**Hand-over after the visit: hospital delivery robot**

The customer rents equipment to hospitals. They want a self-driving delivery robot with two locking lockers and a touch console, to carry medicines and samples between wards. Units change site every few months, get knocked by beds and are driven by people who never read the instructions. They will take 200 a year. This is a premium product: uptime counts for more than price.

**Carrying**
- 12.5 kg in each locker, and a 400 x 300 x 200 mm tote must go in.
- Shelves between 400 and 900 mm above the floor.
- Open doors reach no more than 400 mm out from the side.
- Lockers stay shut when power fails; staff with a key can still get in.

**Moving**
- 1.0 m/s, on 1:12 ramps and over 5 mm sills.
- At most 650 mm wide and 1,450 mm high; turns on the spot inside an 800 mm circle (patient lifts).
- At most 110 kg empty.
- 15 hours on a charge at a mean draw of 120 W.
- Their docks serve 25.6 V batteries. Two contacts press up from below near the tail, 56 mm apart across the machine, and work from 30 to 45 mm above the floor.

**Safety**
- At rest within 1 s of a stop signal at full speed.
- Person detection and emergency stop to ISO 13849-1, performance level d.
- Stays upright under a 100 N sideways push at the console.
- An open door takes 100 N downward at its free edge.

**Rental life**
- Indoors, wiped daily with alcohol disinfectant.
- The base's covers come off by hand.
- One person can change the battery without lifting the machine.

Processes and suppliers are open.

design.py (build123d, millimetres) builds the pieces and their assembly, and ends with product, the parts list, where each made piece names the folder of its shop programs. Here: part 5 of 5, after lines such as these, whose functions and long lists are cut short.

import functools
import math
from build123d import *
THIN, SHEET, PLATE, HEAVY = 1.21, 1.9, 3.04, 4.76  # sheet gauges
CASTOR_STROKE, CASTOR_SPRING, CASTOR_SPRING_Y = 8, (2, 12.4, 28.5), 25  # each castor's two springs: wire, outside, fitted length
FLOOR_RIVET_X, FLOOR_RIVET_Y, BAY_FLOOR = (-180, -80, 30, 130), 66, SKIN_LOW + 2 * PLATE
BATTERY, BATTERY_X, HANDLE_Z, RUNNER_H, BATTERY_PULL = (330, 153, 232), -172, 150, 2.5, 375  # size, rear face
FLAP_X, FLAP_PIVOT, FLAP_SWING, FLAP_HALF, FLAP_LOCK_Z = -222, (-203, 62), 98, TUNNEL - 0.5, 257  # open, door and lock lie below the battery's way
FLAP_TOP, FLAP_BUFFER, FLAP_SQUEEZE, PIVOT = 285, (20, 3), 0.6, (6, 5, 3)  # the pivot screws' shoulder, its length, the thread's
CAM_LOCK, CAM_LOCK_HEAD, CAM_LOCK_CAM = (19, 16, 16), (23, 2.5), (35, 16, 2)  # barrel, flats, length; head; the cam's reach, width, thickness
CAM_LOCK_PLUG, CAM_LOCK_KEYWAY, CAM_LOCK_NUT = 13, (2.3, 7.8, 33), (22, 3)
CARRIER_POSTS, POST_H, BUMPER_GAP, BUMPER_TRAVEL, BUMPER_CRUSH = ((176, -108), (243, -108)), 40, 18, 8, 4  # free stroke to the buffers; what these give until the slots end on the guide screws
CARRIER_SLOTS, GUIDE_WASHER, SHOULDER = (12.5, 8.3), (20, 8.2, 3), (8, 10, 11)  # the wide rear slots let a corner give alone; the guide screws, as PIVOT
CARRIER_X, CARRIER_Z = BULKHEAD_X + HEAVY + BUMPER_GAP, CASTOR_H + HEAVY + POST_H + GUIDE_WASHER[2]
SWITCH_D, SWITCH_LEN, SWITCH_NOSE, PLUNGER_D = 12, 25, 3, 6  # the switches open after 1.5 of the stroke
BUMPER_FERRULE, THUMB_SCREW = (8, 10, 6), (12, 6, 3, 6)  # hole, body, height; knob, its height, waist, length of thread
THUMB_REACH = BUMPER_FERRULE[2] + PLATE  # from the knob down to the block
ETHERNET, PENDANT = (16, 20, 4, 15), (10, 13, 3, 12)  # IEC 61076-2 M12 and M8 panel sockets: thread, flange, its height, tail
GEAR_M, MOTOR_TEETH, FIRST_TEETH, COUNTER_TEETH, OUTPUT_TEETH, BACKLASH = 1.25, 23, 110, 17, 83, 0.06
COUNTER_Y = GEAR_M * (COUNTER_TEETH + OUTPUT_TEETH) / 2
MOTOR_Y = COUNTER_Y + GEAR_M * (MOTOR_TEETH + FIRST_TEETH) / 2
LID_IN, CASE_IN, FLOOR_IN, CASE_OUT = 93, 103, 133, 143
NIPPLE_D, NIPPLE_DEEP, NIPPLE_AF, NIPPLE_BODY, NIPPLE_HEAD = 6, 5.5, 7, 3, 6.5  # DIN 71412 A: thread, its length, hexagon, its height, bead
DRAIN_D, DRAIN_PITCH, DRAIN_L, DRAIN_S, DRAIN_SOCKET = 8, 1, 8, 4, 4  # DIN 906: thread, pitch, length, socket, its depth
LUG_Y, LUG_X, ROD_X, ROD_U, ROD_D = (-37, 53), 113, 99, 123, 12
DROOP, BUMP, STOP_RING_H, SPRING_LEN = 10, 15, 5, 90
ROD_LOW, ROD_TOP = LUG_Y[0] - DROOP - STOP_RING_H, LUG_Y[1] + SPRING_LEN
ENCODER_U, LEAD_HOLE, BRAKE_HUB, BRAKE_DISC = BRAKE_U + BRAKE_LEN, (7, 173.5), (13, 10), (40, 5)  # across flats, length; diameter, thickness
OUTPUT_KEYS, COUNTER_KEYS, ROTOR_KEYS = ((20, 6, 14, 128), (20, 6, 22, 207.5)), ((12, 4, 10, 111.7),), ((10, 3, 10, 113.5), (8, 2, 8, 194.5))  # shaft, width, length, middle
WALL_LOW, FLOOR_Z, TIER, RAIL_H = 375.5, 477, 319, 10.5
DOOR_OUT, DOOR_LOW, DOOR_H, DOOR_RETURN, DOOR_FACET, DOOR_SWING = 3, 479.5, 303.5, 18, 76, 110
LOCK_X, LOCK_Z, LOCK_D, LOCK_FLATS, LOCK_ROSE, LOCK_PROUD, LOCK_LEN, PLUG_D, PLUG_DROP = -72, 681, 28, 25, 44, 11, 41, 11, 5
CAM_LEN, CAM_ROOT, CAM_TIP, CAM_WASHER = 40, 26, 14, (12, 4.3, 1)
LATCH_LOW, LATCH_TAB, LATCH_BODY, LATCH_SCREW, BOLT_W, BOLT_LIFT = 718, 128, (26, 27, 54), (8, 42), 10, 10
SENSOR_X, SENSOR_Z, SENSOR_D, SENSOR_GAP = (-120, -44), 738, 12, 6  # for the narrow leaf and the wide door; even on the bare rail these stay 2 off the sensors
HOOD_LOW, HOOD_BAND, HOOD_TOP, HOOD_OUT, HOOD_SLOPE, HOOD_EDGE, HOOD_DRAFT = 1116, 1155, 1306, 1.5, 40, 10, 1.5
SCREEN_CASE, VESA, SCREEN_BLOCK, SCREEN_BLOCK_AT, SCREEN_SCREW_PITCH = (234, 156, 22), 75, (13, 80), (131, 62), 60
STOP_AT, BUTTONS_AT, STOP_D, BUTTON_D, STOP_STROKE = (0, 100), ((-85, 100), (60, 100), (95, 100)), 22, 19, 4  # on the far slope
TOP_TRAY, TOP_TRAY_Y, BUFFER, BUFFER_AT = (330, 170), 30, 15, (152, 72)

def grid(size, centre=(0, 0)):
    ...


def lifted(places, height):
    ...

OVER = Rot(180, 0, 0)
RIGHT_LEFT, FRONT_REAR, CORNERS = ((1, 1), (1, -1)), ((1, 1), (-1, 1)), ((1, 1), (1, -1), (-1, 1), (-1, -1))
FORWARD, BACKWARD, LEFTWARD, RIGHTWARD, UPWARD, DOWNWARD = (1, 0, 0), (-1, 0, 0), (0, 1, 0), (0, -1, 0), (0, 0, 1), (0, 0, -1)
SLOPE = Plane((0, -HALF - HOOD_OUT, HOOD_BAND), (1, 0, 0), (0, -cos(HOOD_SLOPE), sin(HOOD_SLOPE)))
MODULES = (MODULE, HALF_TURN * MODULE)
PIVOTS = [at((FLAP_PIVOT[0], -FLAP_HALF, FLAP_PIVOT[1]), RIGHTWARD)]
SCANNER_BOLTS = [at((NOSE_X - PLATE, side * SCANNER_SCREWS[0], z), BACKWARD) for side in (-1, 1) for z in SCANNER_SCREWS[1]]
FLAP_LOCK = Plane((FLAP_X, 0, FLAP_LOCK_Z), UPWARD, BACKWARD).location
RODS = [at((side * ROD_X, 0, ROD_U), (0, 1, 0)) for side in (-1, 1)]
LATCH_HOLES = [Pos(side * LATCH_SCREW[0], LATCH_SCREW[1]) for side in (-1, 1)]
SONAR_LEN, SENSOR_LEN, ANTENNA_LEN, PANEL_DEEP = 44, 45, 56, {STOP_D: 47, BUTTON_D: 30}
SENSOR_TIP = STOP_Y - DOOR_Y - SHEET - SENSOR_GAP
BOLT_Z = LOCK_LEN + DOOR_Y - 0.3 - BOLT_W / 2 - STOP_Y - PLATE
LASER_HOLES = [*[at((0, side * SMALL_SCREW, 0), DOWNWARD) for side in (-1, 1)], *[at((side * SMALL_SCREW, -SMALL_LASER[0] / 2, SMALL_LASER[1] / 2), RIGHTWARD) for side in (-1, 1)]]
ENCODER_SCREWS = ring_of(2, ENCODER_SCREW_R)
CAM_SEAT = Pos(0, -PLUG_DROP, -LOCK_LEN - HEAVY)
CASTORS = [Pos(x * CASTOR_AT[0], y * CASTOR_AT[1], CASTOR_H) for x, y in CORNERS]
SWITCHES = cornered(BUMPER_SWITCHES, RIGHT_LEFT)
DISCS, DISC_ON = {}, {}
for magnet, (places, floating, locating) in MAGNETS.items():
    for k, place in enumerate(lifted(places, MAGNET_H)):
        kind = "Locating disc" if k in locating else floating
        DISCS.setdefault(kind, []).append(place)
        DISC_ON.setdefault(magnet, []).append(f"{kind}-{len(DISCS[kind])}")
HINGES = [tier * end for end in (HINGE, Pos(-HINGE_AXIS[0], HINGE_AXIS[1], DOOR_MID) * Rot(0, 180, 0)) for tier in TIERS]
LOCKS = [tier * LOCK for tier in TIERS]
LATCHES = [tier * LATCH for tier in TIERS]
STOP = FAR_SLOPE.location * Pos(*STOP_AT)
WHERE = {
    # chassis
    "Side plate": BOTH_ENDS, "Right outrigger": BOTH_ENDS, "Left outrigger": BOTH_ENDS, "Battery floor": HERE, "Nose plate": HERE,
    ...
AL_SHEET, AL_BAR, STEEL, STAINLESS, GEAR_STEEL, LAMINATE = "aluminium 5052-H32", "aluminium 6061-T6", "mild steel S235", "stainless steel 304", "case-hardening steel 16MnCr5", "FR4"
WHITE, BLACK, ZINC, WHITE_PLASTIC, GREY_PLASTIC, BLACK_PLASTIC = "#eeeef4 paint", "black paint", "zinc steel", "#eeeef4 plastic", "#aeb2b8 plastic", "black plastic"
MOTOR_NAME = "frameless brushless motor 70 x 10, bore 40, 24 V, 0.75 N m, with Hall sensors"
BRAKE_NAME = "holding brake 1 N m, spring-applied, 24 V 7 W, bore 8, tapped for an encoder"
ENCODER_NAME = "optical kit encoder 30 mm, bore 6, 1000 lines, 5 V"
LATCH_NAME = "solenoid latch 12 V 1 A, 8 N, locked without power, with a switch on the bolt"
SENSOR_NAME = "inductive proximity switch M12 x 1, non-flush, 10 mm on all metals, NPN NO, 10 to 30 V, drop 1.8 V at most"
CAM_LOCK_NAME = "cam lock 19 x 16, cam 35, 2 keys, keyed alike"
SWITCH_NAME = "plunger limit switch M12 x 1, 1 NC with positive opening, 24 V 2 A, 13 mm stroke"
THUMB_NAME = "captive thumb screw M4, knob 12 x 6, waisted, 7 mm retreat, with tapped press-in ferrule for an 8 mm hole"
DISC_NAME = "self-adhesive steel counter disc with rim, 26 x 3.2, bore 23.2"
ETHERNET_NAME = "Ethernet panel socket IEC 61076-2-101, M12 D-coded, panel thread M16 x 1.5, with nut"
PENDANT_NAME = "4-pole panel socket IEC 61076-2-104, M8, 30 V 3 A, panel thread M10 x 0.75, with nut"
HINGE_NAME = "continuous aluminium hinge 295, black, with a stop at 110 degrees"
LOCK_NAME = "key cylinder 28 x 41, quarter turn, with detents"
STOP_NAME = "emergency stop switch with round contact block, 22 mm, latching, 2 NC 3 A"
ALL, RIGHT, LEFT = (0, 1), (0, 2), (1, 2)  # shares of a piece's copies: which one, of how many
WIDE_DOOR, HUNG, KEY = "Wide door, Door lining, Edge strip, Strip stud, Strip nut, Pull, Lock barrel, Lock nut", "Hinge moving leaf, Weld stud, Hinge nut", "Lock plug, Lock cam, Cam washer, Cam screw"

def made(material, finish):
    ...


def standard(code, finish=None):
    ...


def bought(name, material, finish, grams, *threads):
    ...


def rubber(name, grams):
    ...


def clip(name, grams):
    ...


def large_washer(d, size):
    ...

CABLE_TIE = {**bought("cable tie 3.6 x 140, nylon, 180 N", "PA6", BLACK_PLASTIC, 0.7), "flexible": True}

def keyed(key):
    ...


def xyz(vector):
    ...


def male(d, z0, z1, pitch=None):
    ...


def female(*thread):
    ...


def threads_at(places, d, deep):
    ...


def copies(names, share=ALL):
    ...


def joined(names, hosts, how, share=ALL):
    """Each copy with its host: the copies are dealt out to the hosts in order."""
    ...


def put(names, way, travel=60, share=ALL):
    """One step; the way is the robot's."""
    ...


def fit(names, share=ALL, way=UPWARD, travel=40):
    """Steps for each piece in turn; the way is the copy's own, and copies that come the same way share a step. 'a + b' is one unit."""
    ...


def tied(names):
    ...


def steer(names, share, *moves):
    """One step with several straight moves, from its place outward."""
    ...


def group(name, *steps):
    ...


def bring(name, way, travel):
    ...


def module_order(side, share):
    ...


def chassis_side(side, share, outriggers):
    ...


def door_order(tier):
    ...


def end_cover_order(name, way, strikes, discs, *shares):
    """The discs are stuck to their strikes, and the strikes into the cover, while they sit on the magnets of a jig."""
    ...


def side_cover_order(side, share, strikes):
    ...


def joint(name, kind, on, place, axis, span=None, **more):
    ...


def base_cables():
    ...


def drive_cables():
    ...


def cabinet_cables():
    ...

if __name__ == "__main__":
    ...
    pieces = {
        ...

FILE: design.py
        "Rear disc": bought(DISC_NAME, STEEL, ZINC, 6.6),
        "Locating disc": bought("self-adhesive steel counter disc with chamfered rim, 26 x 3.2, bore 20.4", STEEL, ZINC, 7.9),
        "Service bracket": made(AL_SHEET, BLACK),
        "Service screw": standard("ISO7380 M4x6 with thread lock"),
        "Ethernet socket": bought(ETHERNET_NAME, "brass C360", "nickel", 21, male(ETHERNET[0], 0, -10, 1.5)),
        "Ethernet nut": bought(ETHERNET_NAME, "brass C360", "nickel", 2.8, female(ETHERNET[0], 0, 3, 1.5)),
        "Pendant socket": bought(PENDANT_NAME, "brass C360", "nickel", 6, male(PENDANT[0], 0, -8, 0.75)),
        "Pendant nut": bought(PENDANT_NAME, "brass C360", "nickel", 1, female(PENDANT[0], 0, 2.5, 0.75)),
        "Speaker": bought("boxed loudspeaker 8 ohm 5 W", "ABS", BLACK_PLASTIC, 110),
        "Safety controller": bought("programmable safety controller, PL d, 24 V 4 W, with two encoder inputs and 2 A safe outputs", "PA6", "yellow plastic", 290),
        "Contactor": bought("DC contactor 2 x 50 A, force-guided contacts, 24 V 3 W coil with suppressor", "PA6", "grey plastic", 340),
        "Bay screw": standard("ISO7380 M4x6 with nylon patch"),
        "Antenna": bought("stud-mount Wi-Fi antenna 2.4 and 5 GHz", "ABS", BLACK_PLASTIC, 18, male(4, 0, -6)),
        "Safety scanner": bought("safety laser scanner, class 1, PL d, 270 degrees, 8 switched fields, 24 V 6 W", "aluminium A380", BLACK_PLASTIC, 1200, *threads_at(lifted(SCANNER_BOLTS, -PLATE), 5, 10)),
        "Scanner screw": standard("ISO4762 M5x12 with thread lock"),
        "Small laser": bought("laser range scanner, class 1, 270 degrees, 12 V 3 W", "aluminium A380", BLACK_PLASTIC, 250, *threads_at(LASER_HOLES, 4, 9)),
        "Laser screw": standard("ISO4762 M4x10 with thread lock"),
        "Tray screw": standard("ISO7380 M5x10 with thread lock"),
        "Tray clinch nut": standard("CLINCH M5"),
        "Navigation computer": bought("fanless navigation computer with gyroscope, Wi-Fi, CAN and sensor supplies, 24 V 25 W", AL_BAR, "dark grey paint", 1300),
        "Motor controller": bought("brushless servo drive 24 V, 15 A, 45 A peak, CAN, safe torque off, encoder signals passed through", AL_BAR, "blue paint", 280),
        "Core screw": standard("ISO7380 M3x5 with thread lock"),
        "Power board": made(LAMINATE, "green"),
        "Standoff": standard("STANDOFF M3x10"),
        "Board screw": standard("ISO7380 M3x8"),
        "Battery": bought("lithium iron phosphate battery 25.6 V 72 Ah, with protection board, remote switch input, fuse and thermistors", AL_SHEET, "dark grey paint", 19000),
        "Wear strip": bought("self-adhesive nylon wear strip 25 x 5, 300 long, ends bevelled", "PA6", "white plastic", 41),
        "Top strip": bought("self-adhesive nylon wear strip 25 x 3, 300 long, ends bevelled", "PA6", "white plastic", 25),
        "Door buffer": standard("FOOT 20x3"),
        "Cam lock barrel": bought(CAM_LOCK_NAME, "zinc", "chrome", 17.6, male(CAM_LOCK[0], 0, -CAM_LOCK[2], 1)),
        "Cam lock plug": bought(CAM_LOCK_NAME, "zinc", "chrome", 22.5),
        "Cam lock nut": bought(CAM_LOCK_NAME, STEEL, ZINC, 3.2, female(CAM_LOCK[0], -SHEET, -SHEET - CAM_LOCK_NUT[1], 1)),
        "Pivot clinch nut": standard("CLINCH M5"),
        "Pivot screw": bought("low-head shoulder screw 6 x 5, M5 x 3, head 10 x 2.5, with thread lock", STAINLESS, "stainless steel", 3, male(5, 0, -PIVOT[2])),
        # bumper
        "Bumper": made("ABS", WHITE_PLASTIC),
        "Bumper block": made("ABS", BLACK_PLASTIC),
        "Bumper carrier": made(AL_SHEET, BLACK),
        "Bumper insert": standard("INSERT M4x8"),
        "Bumper ferrule": bought(THUMB_NAME, STAINLESS, "stainless steel", 3.7, female(4, BUMPER_FERRULE[2], BUMPER_FERRULE[2] - 2)),
        "Bumper screw": bought(THUMB_NAME, STAINLESS, "stainless steel", 6.1, male(4, -THUMB_REACH, -THUMB_REACH - THUMB_SCREW[3])),
        "Bumper post": bought("male-female hexagon standoff M6 x 40 + 10, 10 across flats", STEEL, ZINC, 26, male(6, 0, -10), female(6, POST_H, POST_H - 14)),
        "Post nut": standard("ISO4035 M6"),
        "Post washer": bought("acetal thrust washer 20 x 8.2 x 3", "POM", BLACK_PLASTIC, 1.1),
        "Guide washer": bought("acetal thrust washer 20 x 8.2 x 3", "POM", BLACK_PLASTIC, 1.1),
        "Guide screw": bought("shoulder screw 8 x 10, M6, ISO 7379, 12.9, with thread lock", "alloy steel 42CrMo4", "blackened steel", 11.1, male(6, 0, -SHOULDER[2])),
        "Bumper stud": standard("STUD M5x10"),
        "Bumper spring": made("spring steel", "blackened steel"),
        "Bumper switch": bought(SWITCH_NAME, "brass C360", "nickel", 18, male(SWITCH_D, SWITCH_NOSE, -18, 1)),
        "Switch plunger": bought(SWITCH_NAME, STAINLESS, "stainless steel", 6),
        "Switch nut": standard("ISO4035 M12x1"),
        "Bumper buffer": standard("FOOT 20x10"),
        "Bumper bead": made("ABS", WHITE_PLASTIC),
        # base covers
        "Front cover": made("ABS", WHITE_PLASTIC),
        "Rear top cover": made("ABS", WHITE_PLASTIC),
        "Rear cover": made("ABS", WHITE_PLASTIC),
        "Front bead": made("ABS", WHITE_PLASTIC),
        "Rear top bead": made("ABS", WHITE_PLASTIC),
        "Rear bead": made("ABS", WHITE_PLASTIC),
        "Right cover": made("ABS", GREY_PLASTIC),
        "Left cover": made("ABS", GREY_PLASTIC),
        "Service hatch": made("ABS", GREY_PLASTIC),
        "Cover strike": made("galvanised steel DX51D", ZINC),
        "Square strike": made("galvanised steel DX51D", ZINC),
        "Light ring": made("PC", "#1238f0 plastic"),
        "Light disc": made("PC", WHITE_PLASTIC),
        "Light board": made(LAMINATE, "white"),
        "Light screw": standard("ISO7380 M3x8"),
        # drive modules
        "Drive bracket": made(STEEL, ZINC),
        "Guide rod": bought("hardened guide shaft 12 f7 x 195, both ends tapped M6", "steel C45", "chrome", 165, female(6, ROD_LOW, ROD_LOW + 16), female(6, ROD_TOP, ROD_TOP - 16)),
        "Rod screw": standard("ISO7380 M6x16 with thread lock"),
        "Top rod screw": standard("ISO7380 M6x16 with thread lock"),
        "Spring seat": made(STEEL, ZINC),
        "Seat screw": standard("ISO7380 M4x8 with thread lock"),
        "Droop stop": rubber("polyurethane stop washer 22 x 12 x 5", 1.6),
        "Bump stop": rubber("polyurethane buffer tube 18 x 12 x 87, 95 Shore A, 65 N/mm", 15),
        "Wheel spring": made("spring steel", "blackened steel"),
        "Guide bush": bought("dry plain bush 12 x 14 x 15, PTFE lined", "mild steel strip with sintered bronze and PTFE lining", "steel", 4.6),
        "Module washer": standard("ISO7089 M6"),
        "Module nut": standard("ISO7040 M6"),
        "Module screw": standard("ISO4762 M6x12 with thread lock"),
        "Gear case": made(AL_BAR, BLACK),
        "Gear lid": made(AL_BAR, BLACK),
        "Lid gasket": made("card", "#4f7a5a paper"),
        "Grease nipple": bought("grease nipple M6, DIN 71412 A, straight", STEEL, ZINC, 3.1, male(NIPPLE_D, 0, -NIPPLE_DEEP)),
        "Drain plug": bought("taper screw plug DIN906 M8x1, steel, hexagon socket 4", STEEL, "blackened steel", 2.5, {**male(DRAIN_D, 0, -DRAIN_L, DRAIN_PITCH), "taper": "1:16"}),
        "Axle housing": made(AL_BAR, "aluminium"),
        "Bearing sleeve": made(AL_BAR, "aluminium"),
        "Bearing spacer": made(AL_BAR, "aluminium"),
        "Motor housing": made(AL_BAR, "aluminium"),
        "Wheel hub": made(AL_BAR, "aluminium"),
        "Lid dowel": standard("ISO2338 4x12"),
        "Lid screw": standard("ISO7380 M4x20 with thread lock"),
        "Axle screw": standard("ISO4762 M5x16 with thread lock"),
        "Axle bearing outer": standard("BEARING 6004"),
        "Axle bearing inner": standard("BEARING 6004"),
        "Counter bearing outer": standard("BEARING 688"),
        "Counter bearing inner": standard("BEARING 688"),
        "Front bearing outer": standard("BEARING 6001"),
        "Front bearing inner": standard("BEARING 6001"),
        "Back bearing outer": standard("BEARING 6000"),
        "Back bearing inner": standard("BEARING 6000"),
        "Bore circlip": clip("bore circlip DIN 472 42 x 1.75, groove 44.5 x 1.85", 5.4),
        "Axle seal": rubber("rotary shaft seal 25 x 42 x 7, type A, nbr", 13),
        "Output shaft": made("alloy steel 42CrMo4", "steel"),
        "Rotor shaft": made("alloy steel 42CrMo4", "steel"),
        "Countershaft": made(GEAR_STEEL, "steel"),
        "Output gear": made(GEAR_STEEL, "steel"),
        "First gear": made(GEAR_STEEL, "steel"),
        "Motor pinion": made(GEAR_STEEL, "steel"),
        "Output key": keyed(OUTPUT_KEYS[0]),
        "Wheel key": keyed(OUTPUT_KEYS[1]),
        "Counter key": keyed(COUNTER_KEYS[0]),
        "Pinion key": keyed(ROTOR_KEYS[0]),
        "Brake key": keyed(ROTOR_KEYS[1]),
        "Output circlip": clip("shaft circlip DIN 471 20 x 1.2, groove 19 x 1.3", 1.3),
        "Counter circlip": clip("shaft circlip DIN 471 12 x 1, groove 11.5 x 1.1", 0.5),
        "Pinion circlip": clip("shaft circlip DIN 471 10 x 1, groove 9.6 x 1.1", 0.4),
        "Tyre": bought("foam-filled non-marking tyre 200 x 50, for a 150 mm rim", "rubber", "#4a5654 rubber", 620),
        "Wheel washer": made(STEEL, ZINC),
        "Wheel screw": standard("ISO7380 M8x20 with thread lock"),
        "Motor screw": standard("ISO4762 M4x20 with thread lock"),
        "Stator": bought(MOTOR_NAME, "laminated silicon steel", "copper", 195),
        "Rotor": bought(MOTOR_NAME, "steel ring with neodymium magnets", "nickel", 72),
        "Wave washer": clip("wave spring washer for bearing 6000, 25.6 x 21.4 x 0.3, 40 N", 0.37),
        "End shield": made("steel C45", "steel"),
        "Shield screw": standard("ISO4762 M3x16 with thread lock"),
        "Brake body": bought(BRAKE_NAME, STEEL, ZINC, 305, *threads_at([Pos(*spot, ENCODER_U) for spot in ENCODER_SCREWS], 3, 7)),
        "Brake hub": bought(BRAKE_NAME, STEEL, "steel", 7),
        "Brake disc": bought(BRAKE_NAME, "friction lining on an aluminium core", "black", 14),
        "Brake screw": standard("ISO4762 M3x35 with thread lock"),
        "Encoder case": bought(ENCODER_NAME, "PC", BLACK_PLASTIC, 9),
        "Encoder disc": bought(ENCODER_NAME, AL_BAR, "aluminium", 4),
        "Encoder screw": standard("ISO7380 M3x8 with nylon patch"),
        # cabinet
        "Deck": made(AL_SHEET, WHITE),
        "Deck spacer": bought("aluminium round spacer M6 x 7, plain, outside 16", AL_BAR, "aluminium", 3.2),
        "Deck bolt": standard("ISO4762 M6x25 with thread lock"),
        "Deck pin": standard("ISO2338 6x20"),
        "Deck clinch nut": standard("CLINCH M6"),
        "Deck grommet": rubber("rubber grommet for a 30 mm hole, 30 x 24, 5 mm panel", 5),
        "Post": made("aluminium 6063-T6", WHITE),
        "Locker floor": made(AL_SHEET, WHITE),
        "Middle floor": made(AL_SHEET, WHITE),
        "Roof": made(AL_SHEET, WHITE),
        "End wall": made(AL_SHEET, WHITE),
        "Back wall": made(AL_SHEET, WHITE),
        "Lock rail": made(AL_SHEET, WHITE),
        "Latch cheek": made(AL_SHEET, WHITE),
        "Laser plate": made(AL_SHEET, "aluminium"),
        "Laser plate screw": standard("ISO7380 M4x8 with thread lock"),
        "Laser bracket": made(AL_SHEET, WHITE),
        "Plinth panel": made(AL_SHEET, WHITE),
        "Laser guard": made(AL_SHEET, WHITE),
        "Guard cap": made(AL_SHEET, WHITE),
        "Liner": made(AL_SHEET, WHITE),
        "Riser grommet": rubber("rubber grommet for a 30 mm hole, 30 x 24, 2 mm panel", 4.2),
        "Loom tie": CABLE_TIE,
        "Door gasket": made("foam", "black"),
        "Door stop": made("rubber EPDM", "black rubber"),
        "Plinth screw": standard("ISO7045 M5x8", "stainless steel"),
        "Plinth clinch nut": standard("CLINCH M5"),
        "Liner screw": standard("ISO7380 M4x6"),
        "Latch body": bought(LATCH_NAME, STEEL, ZINC, 150, *threads_at([hole * OVER for hole in LATCH_HOLES], 4, 7)),
        "Latch bolt": bought(LATCH_NAME, STAINLESS, "stainless steel", 20),
        "Latch screw": standard("ISO7380 M4x8 with thread lock"),
        "Leaf sensor": bought(SENSOR_NAME, "brass C360", "nickel", 25, male(SENSOR_D, SENSOR_TIP - 6, SENSOR_TIP - SENSOR_LEN, 1)),
        "Door sensor": bought(SENSOR_NAME, "brass C360", "nickel", 25, male(SENSOR_D, SENSOR_TIP - 6, SENSOR_TIP - SENSOR_LEN, 1)),
        "Sensor nut": standard("ISO4035 M12x1"),
        # doors
        "Wide door": made(AL_SHEET, WHITE),
        "Narrow leaf": made(AL_SHEET, WHITE),
        "Door lining": made(AL_SHEET, WHITE),
        "Edge strip": made(STAINLESS, "stainless steel"),
        "Strip stud": standard("STUD M3x8"),
        "Strip nut": standard("ISO10511 M3"),
        "Hinge fixed leaf": bought(HINGE_NAME, "aluminium 6063-T6", BLACK, 98),
        "Hinge moving leaf": bought(HINGE_NAME, "aluminium 6063-T6", BLACK, 87),
        "Hinge screw": standard("ISO7380 M4x8 with thread lock"),
        "Weld stud": bought("weld stud M4 x 10, ISO 13918 PT, aluminium AlMg3", AL_SHEET, "aluminium", 0.4, male(4, 2, 10)),
        "Hinge nut": standard("ISO10511 M4"),
        "Pull": bought("snap-in recessed pull 46 x 90, for 2 mm panels", "PA6", BLACK_PLASTIC, 17),
        "Lock barrel": bought(LOCK_NAME, "zinc", "chrome", 190, male(LOCK_D, 0, -20, 1.5)),
        "Lock plug": bought(LOCK_NAME, "brass C360", "nickel", 40, *threads_at([CAM_SEAT * Pos(0, 0, 0.2) * OVER], 4, 9.8)),
        "Lock nut": bought("slotted ring nut M28 x 1.5, 36 x 5", STEEL, ZINC, 14, female(LOCK_D, 0, 5, 1.5)),
        "Lock cam": made(STAINLESS, "stainless steel"),
        "Cam washer": large_washer(4, CAM_WASHER),
        "Cam screw": standard("ISO7380 M4x10 with thread lock"),
        # console
        "Hood": made("ABS", WHITE_PLASTIC),
        "Button plate": made("ABS", WHITE_PLASTIC),
        "Hood block": made("ABS", WHITE_PLASTIC),
        "Screen block": made("ABS", WHITE_PLASTIC),
        "Screen top block": made("ABS", WHITE_PLASTIC),
        "Screen gasket": made("foam", "black"),
        "Camera plate": made("PA12", WHITE_PLASTIC),
        "Hood insert": standard("INSERT M4x8"),
        "Screen insert": standard("INSERT M4x8"),
        "Hood screw": standard("ISO7380 M4x10"),
        "Screen screw": standard("ISO7380 M4x8"),
        "Touch screen": bought("open-frame touch monitor 10.1 inch, VESA 75, USB-C, 8 W", STEEL, "#262c29 plastic", 780, *threads_at([Pos(*spot, -SCREEN_CASE[2]) * OVER for spot in grid((VESA, VESA))], 4, 9)),
        "Screen clamp": made(AL_SHEET, "aluminium"),
        "Badge reader": bought("RFID badge reader 13.56 MHz, USB, 5 V 0.5 W", "ABS", BLACK_PLASTIC, 35),
        "Fingerprint reader": bought("optical fingerprint reader, USB, 5 V 0.5 W", "ABS", "#123c46 plastic", 20),
        "Lean label": bought("self-adhesive polycarbonate label 50 x 34 x 0.5, printed with a sign against leaning", "PC", "yellow plastic", 1),
        "Plate bracket": made(AL_SHEET, WHITE),
        "Plate screw": standard("ISO7380 M3x10", WHITE),
        "Camera": bought("camera module with 17 mm lens barrel, USB, 5 V 1 W", "ABS", BLACK_PLASTIC, 14),
        "Barcode engine": bought("barcode scan engine, USB, 5 V 1 W", "ABS", BLACK_PLASTIC, 10),
        "Stop body": bought(STOP_NAME, "PA6", "yellow plastic", 42, male(STOP_D, 0, -13, 1.5)),
        "Stop head": bought(STOP_NAME, "PA6", "red plastic", 14),
        "Stop nut": bought("panel nut M22 x 1.5", "PA6", "grey plastic", 2, female(STOP_D, 0, 6, 1.5)),
        "Push button": bought("sealed push switch 19 mm, momentary, 2 NO 2 A", STAINLESS, "stainless steel", 25, male(BUTTON_D, 0, -16, 1)),
        "Button nut": bought("panel nut M19 x 1", "brass C360", "nickel", 3.5, female(BUTTON_D, 0, 3, 1)),
        "Console tray": made(AL_SHEET, "aluminium"),
        "Rubber mount": bought("rubber buffer mount 15 x 15 M4, two tapped holes", STEEL, "black rubber", 7, female(4, 0, 4), female(4, BUFFER, BUFFER - 4)),
        "Roof screw": standard("ISO7380 M4x5 with thread lock"),
        "Mount screw": standard("ISO7380 M4x6 with thread lock"),
        "Console computer": bought("fanless box computer, Ethernet, USB and RS-485, 12 V 15 W", AL_BAR, "dark grey paint", 650),
        "Converter": bought("fused DC converter, 18 to 36 V in, 12 V 5 A out", AL_BAR, "aluminium", 160),
        "Hood junction": bought("passive junction box, two 8-pole ways with differently keyed plugs, 30 V 2 A", "PA6", BLACK_PLASTIC, 45),
        "Console screw": standard("ISO7380 M3x5 with thread lock"),
        "Lock board": made(LAMINATE, "green"),
    }
    for name, piece in pieces.items():
        if "bought" not in piece:
            piece["folder"] = name.lower().replace(" ", "_")

    bodies = {"frame": []}
    joints, couples, stops, springs, drives, followers = [], [], [], [], [], []
    for side, share in (("right", RIGHT), ("left", LEFT)):
        module, one = MODULES[share[0]], lambda name: copies(name, share)[0]
        bodies[f"{side} suspension"] = copies("Gear case, Gear lid, Lid gasket, Grease nipple, Drain plug, Lid dowel, Lid screw, Guide bush, Axle housing, Axle screw, Bearing sleeve, Axle bearing outer, Bore circlip, Axle seal, Counter bearing outer, "
                                              "Motor housing, Motor screw, Stator, Front bearing outer, Back bearing outer, Wave washer, End shield, Shield screw, Brake body, Brake screw, Encoder case, Encoder screw", share)
        bodies[f"{side} wheel"] = copies("Output shaft, Output gear, Output key, Wheel key, Output circlip, Axle bearing inner, Bearing spacer, Wheel hub, Tyre, Wheel washer, Wheel screw", share)
        bodies[f"{side} countershaft"] = copies("Countershaft, First gear, Counter key, Counter circlip, Counter bearing inner", share)
        bodies[f"{side} rotor"] = copies("Rotor shaft, Rotor, Motor pinion, Pinion key, Pinion circlip, Brake key, Brake hub, Brake disc, Encoder disc, Front bearing inner, Back bearing inner", share)
        # The floor lifts the wheel against its two springs, and a wheel that drops follows a hollow in the floor
        joints.append(joint(f"{side} suspension", "slide", "frame", (module * RODS[0]).position, UPWARD, (-DROOP, BUMP), holds_by="load"))
        joints += [joint(f"{side} {name}", "hinge", f"{side} suspension", (module * Pos(0, y, CASE_OUT)).position, LEFTWARD) for name, y in (("wheel", 0), ("countershaft", COUNTER_Y), ("rotor", MOTOR_Y))]
        couples += [{"follows": f"{side} countershaft", "drive": f"{side} wheel", "ratio": -OUTPUT_TEETH / COUNTER_TEETH, "between": [one("Countershaft"), one("Output gear")]},
                    {"follows": f"{side} rotor", "drive": f"{side} countershaft", "ratio": -FIRST_TEETH / MOTOR_TEETH, "between": [one("Motor pinion"), one("First gear")]}]
        stops += [{"joint": f"{side} suspension", "at": end, "between": [one("Gear case"), one(stop)]} for end, stop in ((-DROOP, "Droop stop"), (BUMP, "Bump stop"))]
        springs += [{"copy": copy, "from": [f"{side} suspension", xyz((module * rod * Pos(0, 0, LUG_Y[1])).position)], "to": ["frame", xyz((module * rod * Pos(0, 0, ROD_TOP)).position)]} for copy, rod in zip(copies("Wheel spring", share), RODS)]
        drives.append({"joint": f"{side} wheel", "by": [one("Stator"), one("Rotor")], "rated": 10, "peak": 20, "speed": 573, "brake": True})  # 23.4 : 1; 1.0 m/s
    for k, corner in enumerate(("front right", "front left", "rear right", "rear left")):
        share, centre = (k, 4), WHERE["Castor wheel"][k].position
        bodies[f"{corner} swivel"], bodies[f"{corner} axle"], bodies[f"{corner} castor"] = copies("Castor fork", share), copies("Castor axle", share), copies("Castor wheel", share)
        # A castor carries 60 to 160 N, and 235 N in a stop: it stands out on its stop, so that the tower does not nod; a sill or a high spot presses it in
        joints += [joint(f"{corner} swivel", "hinge", "frame", CASTORS[k].position, UPWARD), joint(f"{corner} axle", "slide", f"{corner} swivel", centre, UPWARD, (0, CASTOR_STROKE), holds_by="load"),
                   joint(f"{corner} castor", "hinge", f"{corner} axle", centre, LEFTWARD)]
        springs += [{"copy": copy, "from": [f"{corner} axle", xyz(seat.position)], "to": [f"{corner} swivel", xyz((seat * Pos(0, 0, CASTOR_SPRING[2])).position)]}
                    for copy, seat in zip(copies("Castor spring", share), WHERE["Castor spring"][2 * k:])]
    for k, tier in enumerate(("lower", "upper")):
        share, wide, narrow = (k, 2), (k, 4), (2 + k, 4)
        bodies[f"{tier} door"] = copies(WIDE_DOOR, share) + copies(HUNG, wide)
        bodies[f"{tier} leaf"] = copies("Narrow leaf", share) + copies(HUNG, narrow)
        bodies[f"{tier} key"], bodies[f"{tier} latch"] = copies(KEY, share), copies("Latch bolt", share)
        joints += [joint(f"{tier} latch", "slide", "frame", (LATCHES[k] * Pos(0, 0, BOLT_Z)).position, UPWARD, (0, BOLT_LIFT)),
                   joint(f"{tier} door", "hinge", "frame", HINGES[k].position, UPWARD, (0, DOOR_SWING), after={f"{tier} latch": BOLT_LIFT}, holds_by="hand"),
                   joint(f"{tier} leaf", "hinge", "frame", HINGES[2 + k].position, DOWNWARD, (0, DOOR_SWING), after={f"{tier} latch": BOLT_LIFT, f"{tier} door": DOOR_SWING}, holds_by="hand"),
                   joint(f"{tier} key", "hinge", f"{tier} door", (LOCKS[k] * CAM_SEAT).position, LEFTWARD, (0, 90), holds_by=copies("Lock plug, Lock barrel", share))]
        stops += [{"joint": f"{tier} {name}", "at": DOOR_SWING, "between": copies("Hinge moving leaf, Hinge fixed leaf", leaf)} for name, leaf in (("door", wide), ("leaf", narrow))]
        drives.append({"joint": f"{tier} latch", "by": copies("Latch body, Latch bolt", share), "rated": 8, "peak": 12, "speed": 100})
    bodies["bumper"] = copies("Bumper, Bumper block, Bumper carrier, Bumper insert, Bumper ferrule, Bumper screw, Bumper bead")
    bodies["rear cover"] = copies("Rear cover, Cover strike, Rear bead") + DISC_ON["Rear magnet"]
    bodies["battery door"] = copies("Battery door, Door buffer, Pivot clinch nut, Pivot screw, Cam lock barrel, Cam lock nut")
    bodies["battery key"], bodies["battery"], bodies["stop button"] = copies("Cam lock plug"), copies("Battery"), copies("Stop head")
    joints += [joint("bumper", "slide", "frame", WHERE["Guide screw"][0].position, BACKWARD, (0, BUMPER_TRAVEL)),  # a knock on one corner also turns it by 1.5 degrees
               joint("rear cover", "slide", "frame", WHERE["Rear magnet"][0].position, BACKWARD, (0, 400), loose=True),  # it hangs on four magnets, and is pulled off
               joint("battery door", "hinge", "frame", PIVOTS[0].position, RIGHTWARD, (0, FLAP_SWING), after={"battery key": 90}, holds_by="hand"),
               joint("battery key", "hinge", "battery door", FLAP_LOCK.position, BACKWARD, (0, 90), holds_by=copies("Cam lock plug, Cam lock barrel")),
               joint("battery", "slide", "frame", (BATTERY_X, 0, BAY_FLOOR), BACKWARD, (0, BATTERY_PULL), after={"battery key": 90, "battery door": FLAP_SWING}, comes_out=True),  # once its two leads are unplugged
               joint("stop button", "slide", "frame", STOP.position, -STOP.z_axis.direction, (0, STOP_STROKE), holds_by=copies("Stop head, Stop body"))]
    stops += [{"joint": "bumper", "at": BUMPER_TRAVEL, "between": ["Bumper carrier-1", "Bumper buffer-1"]}, {"joint": "battery door", "at": FLAP_SWING, "between": ["Battery door-1", "Side plate-1"]}]
    for k, (plunger, switch) in enumerate(zip(copies("Switch plunger"), SWITCHES), 1):
        bodies[f"plunger {k}"] = [plunger]
        joints.append(joint(f"plunger {k}", "slide", "frame", switch.position, BACKWARD, (0, BUMPER_TRAVEL + BUMPER_CRUSH + 1)))
        followers.append({"joint": f"plunger {k}", "between": [plunger, "Bumper carrier-1"], "toward": -1})
    springs += [{"copy": copy, "from": ["frame", xyz(seat.position)], "to": ["bumper", [CARRIER_X, *xyz(seat.position)[1:]]]} for copy, seat in zip(copies("Bumper spring"), WHERE["Bumper spring"])]

    floors, strikes = copies("Deck, Locker floor, Middle floor, Roof"), DISC_ON["Cover magnet"]
    joins = [
        *joined("Module stud, Module clinch nut", "Side plate", "press"), *joined("Bumper stud", ["Right outrigger-1", "Left outrigger-1"], "press"),
        *joined("Standoff", "Core tray, Console tray", "press"), *joined("Tray clinch nut", "Core tray", "press"), *joined("Pivot clinch nut", "Battery door", "press"), *joined("Door buffer", "Battery door", "glue"),
        *joined("Bumper block", "Bumper", "glue"), *joined("Bumper insert", "Bumper block", "press"), *joined("Bumper ferrule", "Bumper carrier", "press"), *joined("Cover strike", "Rear cover", "glue"),
        *joined("Square strike", ["Front cover-1", "Front cover-1", "Rear top cover-1"], "glue"),
        *[[disc, host, how] for magnet, hosts, how in (("End magnet", "Square strike", "glue"), ("Rear magnet", "Cover strike", "glue"), ("End magnet", "End magnet", "magnet"), ("Cover magnet", "Cover magnet", "magnet"))
          for disc, host in zip(DISC_ON[magnet], copies(hosts))],
        *joined("Lead tie", "Battery floor", "tie"), *joined("Wear strip", "Side plate", "glue"), *joined("Top strip", "Core tray", "glue"),
        *joined("Bumper buffer", ["Right outrigger-1", "Left outrigger-1"], "glue"), *joined("Deck pin", "Right outrigger", "press"), *joined("Screen gasket", "Touch screen", "glue"),
        *[join for cover in ("Front", "Rear top", "Rear") for join in joined(f"{cover} bead", f"{cover} cover", "glue")], *joined("Bumper bead", "Bumper", "glue"),
        *[[disc, cover, "glue"] for disc, cover in zip(strikes, ["Right cover-1"] * 4 + ["Left cover-1"] * 4 + ["Service hatch-1"])],
        *joined("Light ring", "Right cover, Left cover", "glue"), *joined("Light disc", "Light ring", "glue"),
        *joined("Guide bush, Lid dowel", "Gear case", "press"), *joined("Droop stop, Bump stop", "Guide rod", "press"),
        *joined("Axle seal", "Axle housing", "press"), *joined("Axle bearing inner", "Output shaft", "press"), *joined("Tyre", "Wheel hub", "glue"),
        *joined("Counter bearing inner", "Countershaft", "press"), *joined("Front bearing outer", "Motor housing", "press"), *joined("Stator", "Motor housing", "glue"),
        *joined("Front bearing inner, Back bearing inner", "Rotor shaft", "press"), *joined("Rotor, Brake hub, Encoder disc", "Rotor shaft", "glue"),
        *joined("Deck clinch nut", "Deck", "press"), *joined("Plinth clinch nut", "End wall", "press"),
        *joined("Post, Laser bracket, Deck spacer", "Deck", "weld"), *[[wall, floor, "weld"] for wall in copies("End wall") for floor in floors],
        *[[piece, floor, "weld"] for piece in copies("Post, Back wall") for floor in floors[1:]], *joined("End wall", "Back wall", "weld"),
        *joined("Lock rail, Latch cheek", floors[2:], "weld"), *joined("Latch cheek", "Lock rail", "weld"), *joined("Plate bracket", "Roof", "weld"), *joined("Door gasket, Door stop", "Lock rail", "glue"),
        *joined("Laser guard", "Plinth panel", "weld"), *joined("Guard cap", "Laser guard", "weld"),
        *joined("Weld stud", "Wide door, Narrow leaf", "weld"), *joined("Door lining", "Wide door", "weld"), *joined("Strip stud", "Edge strip", "press"), *joined("Pull", "Wide door", "snap"),
        *joined("Hood block, Screen block, Screen top block, Button plate, Badge reader, Fingerprint reader, Lean label", "Hood", "glue"), *joined("Hood insert", "Hood block", "press"), *joined("Screen insert", "Screen block, Screen top block", "press"),
        *joined("Camera, Barcode engine", "Camera plate", "glue"),
    ]

    order = [
        *chassis_side("right", RIGHT, ("Right outrigger-1", "Left outrigger-2")), *chassis_side("left", LEFT, ("Left outrigger-1", "Right outrigger-2")),
        # Tray and nose plate are the tunnel's cross members: the left wall closes on them, so neither is slid in between two walls
        *group("tray", fit("Core tray, Tray clinch nut"), fit("Standoff", RIGHT, DOWNWARD), fit("Top strip")),
        *bring("right frame", UPWARD, 400), *put("Battery floor", LEFTWARD), *bring("tray", LEFTWARD, 60), *put("Nose plate", LEFTWARD), *bring("left frame", LEFTWARD, 60),
        *fit("Tray screw, Frame rivet, Nose grommet, Charge contact, Contact screw"), *tied("Lead tie"),
        *put("Castor plate, Castor fork, Castor axle, Castor spring, Castor wheel", DOWNWARD, 120), *fit("Right sonar bracket, Left sonar bracket, Castor bolt"), *fit("Castor nut", travel=14), *fit("Sonar, Sonar nut"),
        *fit("Cover magnet, Rear magnet, End magnet, Bumper switch + Switch plunger, Switch nut, Bumper post, Post washer, Bumper spring, Deck pin"), *fit("Post nut", travel=8), *fit("Bumper buffer", way=DOWNWARD),
        *put("Small laser", FORWARD, 60, (0, 3)), *fit("Laser screw", (0, 3)), *group("carrier", fit("Bumper carrier, Bumper ferrule")), {"put": ["@carrier"], "path": [[1, 0, 0], [0, 0, 32], [120, 0, 0]]}, *fit("Guide washer, Guide screw"), *put("Safety scanner", FORWARD), *fit("Scanner screw"),
        *fit("Navigation computer, Motor controller, Power board", travel=90), *fit("Core screw"), *fit("Board screw", RIGHT),
        *fit("Speaker, Safety controller, Contactor, Bay screw, Antenna"), *module_order("right", RIGHT), *module_order("left", LEFT),
        # Bumper and hood are welded to their blocks in place, with the blocks already screwed on: so their holes meet
        *group("right block", fit("Bumper block, Bumper insert", RIGHT)), *group("left block", fit("Bumper block, Bumper insert", LEFT)),
        *bring("right block", FORWARD, 120), *bring("left block", FORWARD, 120), *fit("Bumper screw", travel=30),
        *group("bumper", fit("Bumper"), put("Bumper bead", RIGHTWARD, 40, RIGHT), put("Bumper bead", LEFTWARD, 40, LEFT)), *bring("bumper", FORWARD, 180),
        *[step for name, share in (("Middle floor", RIGHT), ("Roof", LEFT)) for step in (
            *group(f"{name.lower()} rail", fit("Lock rail", share), put("Latch cheek", LEFTWARD, 30, share)), *group(name.lower(), fit(name), bring(f"{name.lower()} rail", DOWNWARD, 60)))],
        *group("front wall", fit("End wall, Plinth clinch nut", RIGHT)), *group("rear wall", fit("End wall, Plinth clinch nut", LEFT)),
        *group("cabinet", fit("Deck, Deck clinch nut, Laser bracket"), fit("Deck spacer", way=DOWNWARD), put("Post", BACKWARD, 80, LEFT), put("Locker floor", FORWARD, 120), bring("middle floor", FORWARD, 120), put("Post", FORWARD, 80, RIGHT),
               bring("roof", UPWARD, 110), fit("Plate bracket"), put("Back wall", LEFTWARD), bring("front wall", FORWARD, 140), bring("rear wall", BACKWARD, 140), fit("Deck grommet, Riser grommet, Door gasket, Door stop")),
        *bring("cabinet", UPWARD, 60), *[step for k, (_, side) in enumerate(CORNERS) for step in steer("Deck bolt", (k, 4), (0, 0, -40), (0, -130 * side, 0))], *tied("Loom tie"),
        *group("service sockets", fit("Service bracket, Ethernet socket, Ethernet nut, Pendant socket, Pendant nut")), *bring("service sockets", RIGHTWARD, 60), *fit("Service screw", travel=20),
        *[step for side, share, way in (("right", RIGHT, RIGHTWARD), ("left", LEFT, LEFTWARD)) for step in (
            *group(f"{side} laser", fit("Laser plate", share), fit("Small laser, Laser screw", (1 + share[0], 3))), *bring(f"{side} laser", way, 60))], *fit("Laser plate screw"),
        *group("right plinth", fit("Plinth panel, Laser guard, Guard cap", RIGHT)), *bring("right plinth", RIGHTWARD, 110),
        *group("left plinth", fit("Plinth panel, Laser guard, Guard cap", LEFT)), *bring("left plinth", LEFTWARD, 110), *fit("Plinth screw"),
        *group("console tray", fit("Console tray"), fit("Standoff", LEFT, DOWNWARD), fit("Console computer, Converter, Hood junction, Console screw, Lock board"), fit("Board screw", LEFT)),
        *fit("Rubber mount, Roof screw"), *bring("console tray", UPWARD, 40), *fit("Mount screw"),
        *[step for k in range(4) for step in (*group(f"hood block {k + 1}", fit("Hood block, Hood insert", (k, 4))), *bring(f"hood block {k + 1}", UPWARD, 30))], *fit("Hood screw"),
        *group("screen", fit("Touch screen, Screen gasket")),
        *group("hood", fit("Hood"), fit("Screen block, Screen top block, Button plate, Badge reader, Fingerprint reader", way=DOWNWARD), bring("screen", -SLOPE.z_dir, 40), fit("Screen insert"),
               fit("Screen clamp", way=DOWNWARD), fit("Screen screw"), fit("Stop body + Stop head, Stop nut, Push button, Button nut, Lean label", travel=60)),
        *group("camera plate", fit("Camera plate"), fit("Camera, Barcode engine", way=DOWNWARD)), *bring("camera plate", RIGHTWARD, 40), *fit("Plate screw"),
        *bring("hood", UPWARD, 300),  # it is plugged in at this height
        *put("Liner", RIGHTWARD, 420), *fit("Liner screw"), *door_order(0), *door_order(1),
        *put("Battery", BACKWARD, 400), *group("battery door", fit("Battery door, Pivot clinch nut"), fit("Door buffer", way=DOWNWARD), fit("Cam lock barrel"), fit("Cam lock nut, Cam lock plug", way=DOWNWARD)),

        {"put": ["@battery door"], "path": [[0, 0, -4.5], [-60, 0, 0]]}, *fit("Pivot screw"),
        *end_cover_order("Front", FORWARD, "Square strike", DISC_ON["End magnet"][:4], (0, 3), (1, 3)), *end_cover_order("Rear top", BACKWARD, "Square strike", DISC_ON["End magnet"][4:], (2, 3)),
        *end_cover_order("Rear", BACKWARD, "Cover strike", DISC_ON["Rear magnet"], ALL),
        *side_cover_order("right", RIGHT, strikes[:4]), *side_cover_order("left", LEFT, strikes[4:8]),
        *group("hatch", fit("Service hatch"), [{"put": strikes[8:], "from": xyz(LEFTWARD), "travel": 20}]), *bring("hatch", RIGHTWARD, 30),
    ]

    product = {
        "name": "Secure locker delivery robot",
        "yearly": 200,
        "pieces": pieces, "bodies": bodies, "joins": joins, "joints": joints, "couples": couples, "stops": stops, "springs": springs, "followers": followers, "drives": drives, "order": order,
        "bends": [[tube, f"Gear case-{k // 2 + 1}"] for k, tube in enumerate(copies("Bump stop"))],
        # Supply rails
        #   25.6 V from the battery, 26 A peak on 4 mm2, to the power board; the dock charges it at 18 A through the two contacts and a 25 A fuse.
        #   25.6 V drives, 25 A fuse, 4 mm2 all the way, through both poles of the contactor in series to both servo drives; each motor takes 5.5 A, 11 A at its peak.
        #   25.6 V computer, 5 A fuse: it supplies the small lasers, sonars, speakers, the pendant, 5 V for each light board (1.5 A in full white) and, in the CAN leads, the drives' logic. It feeds no brake.
        #   25.6 V safety, 2 A fuse, 1 A: safety controller and scanner; from the controller's safe outputs, the contactor's coil and both brakes.
        #   25.6 V console, 5 A fuse, up the riser to the converter: 12 V 5 A for the console computer and the lock board; the computer's USB feeds screen, readers and camera.
        # Drivers and inputs
        #   Motor with Hall sensors and encoder of each wheel: that side's servo drive, by two cables; the drives talk to the computer by CAN.
        #   Brake of each wheel: a safe output of the safety controller, by a cable of its own. No drive or computer can hold it open.
        #   Each drive's safety lead: its safe torque off and stop request; it brings the encoder's and Hall sensors' signals to the safety controller, which compares them,
        #   limits the speed, backward to 0.1 m/s, and switches the scanner's field by speed and turn.
        #   Scanner: the drives ramp down at 1.2 m/s2, then their torque goes off and the brakes close. Two seconds after the field is clear the robot goes on by itself.
        #   Stop button (two channels) and the four bumper switches (opening contacts, two in series on each side): the same watched ramp, then contactor and brakes drop, after 0.9 s at the latest
        #   and at once if the ramp is not kept. This stop latches until the on button is pressed.
        #   On and brake release buttons: one contact of each runs in the stop button's lead to the safety controller, as its reset and to open the brakes while it is held and the torque is off.
        #   The other contacts and the off button: one lead to the navigation computer, which passes the on contact straight to the battery's remote input, so that it works with everything off.
        #   Service sockets behind the hatch, Ethernet and pendant: the navigation computer. Light boards: its two LED outputs, one data line each.
        #   Latches: the lock board, on the console computer's RS-485 port. The wide door's sensor, the narrow leaf's sensor and the switch on the bolt lie in series,
        #   so a locker reads shut only with both leaves home and the bolt down; the robot does not drive until both lockers do.
        #   Hood: screen and readers plug into the console computer, stop button and buttons into the hood junction. Each lead has a service loop, so that the hood lifts 300 with all plugged in.
        #   There is no fan.
        "cables": [*base_cables(), *drive_cables(), *cabinet_cables()],
        "rolls": {"along": [1, 0, 0], "wheels": [["right wheel", "Tyre-1"], ["left wheel", "Tyre-2"], *([f"{corner} castor", f"Castor wheel-{k + 1}"] for k, corner in enumerate(("front right", "front left", "rear right", "rear left")))]},
        "tools": [{"on": "Middle floor-1", "at": [0, 0, FLOOR_Z + TIER], "payload_kg": 12.5}, {"on": "Locker floor-1", "at": [0, 0, FLOOR_Z], "payload_kg": 12.5}],
        "carries": [{"on": [floor], "newtons": 123} for floor in floors[1:3]],
        "show": [{"move": {"roll": 700}, "seconds": 2}, {"light": True, "move": {"upper latch": BOLT_LIFT, "lower latch": BOLT_LIFT}, "seconds": 0.4},
                 {"move": {"upper door": DOOR_SWING, "lower door": DOOR_SWING}, "seconds": 1.2}, {"move": {"upper leaf": DOOR_SWING, "lower leaf": DOOR_SWING}, "seconds": 0.9},
                 {"move": {"upper leaf": 0, "lower leaf": 0}, "seconds": 0.7}, {"move": {"upper door": 0, "lower door": 0}, "seconds": 0.9}, {"move": {"upper latch": 0, "lower latch": 0}, "seconds": 0.2}],
        "spec": {"grams": 95000, "size": [699, None, HOOD_TOP], "volts": 25.6, "watts": 120, "run_hours": 15},
    }
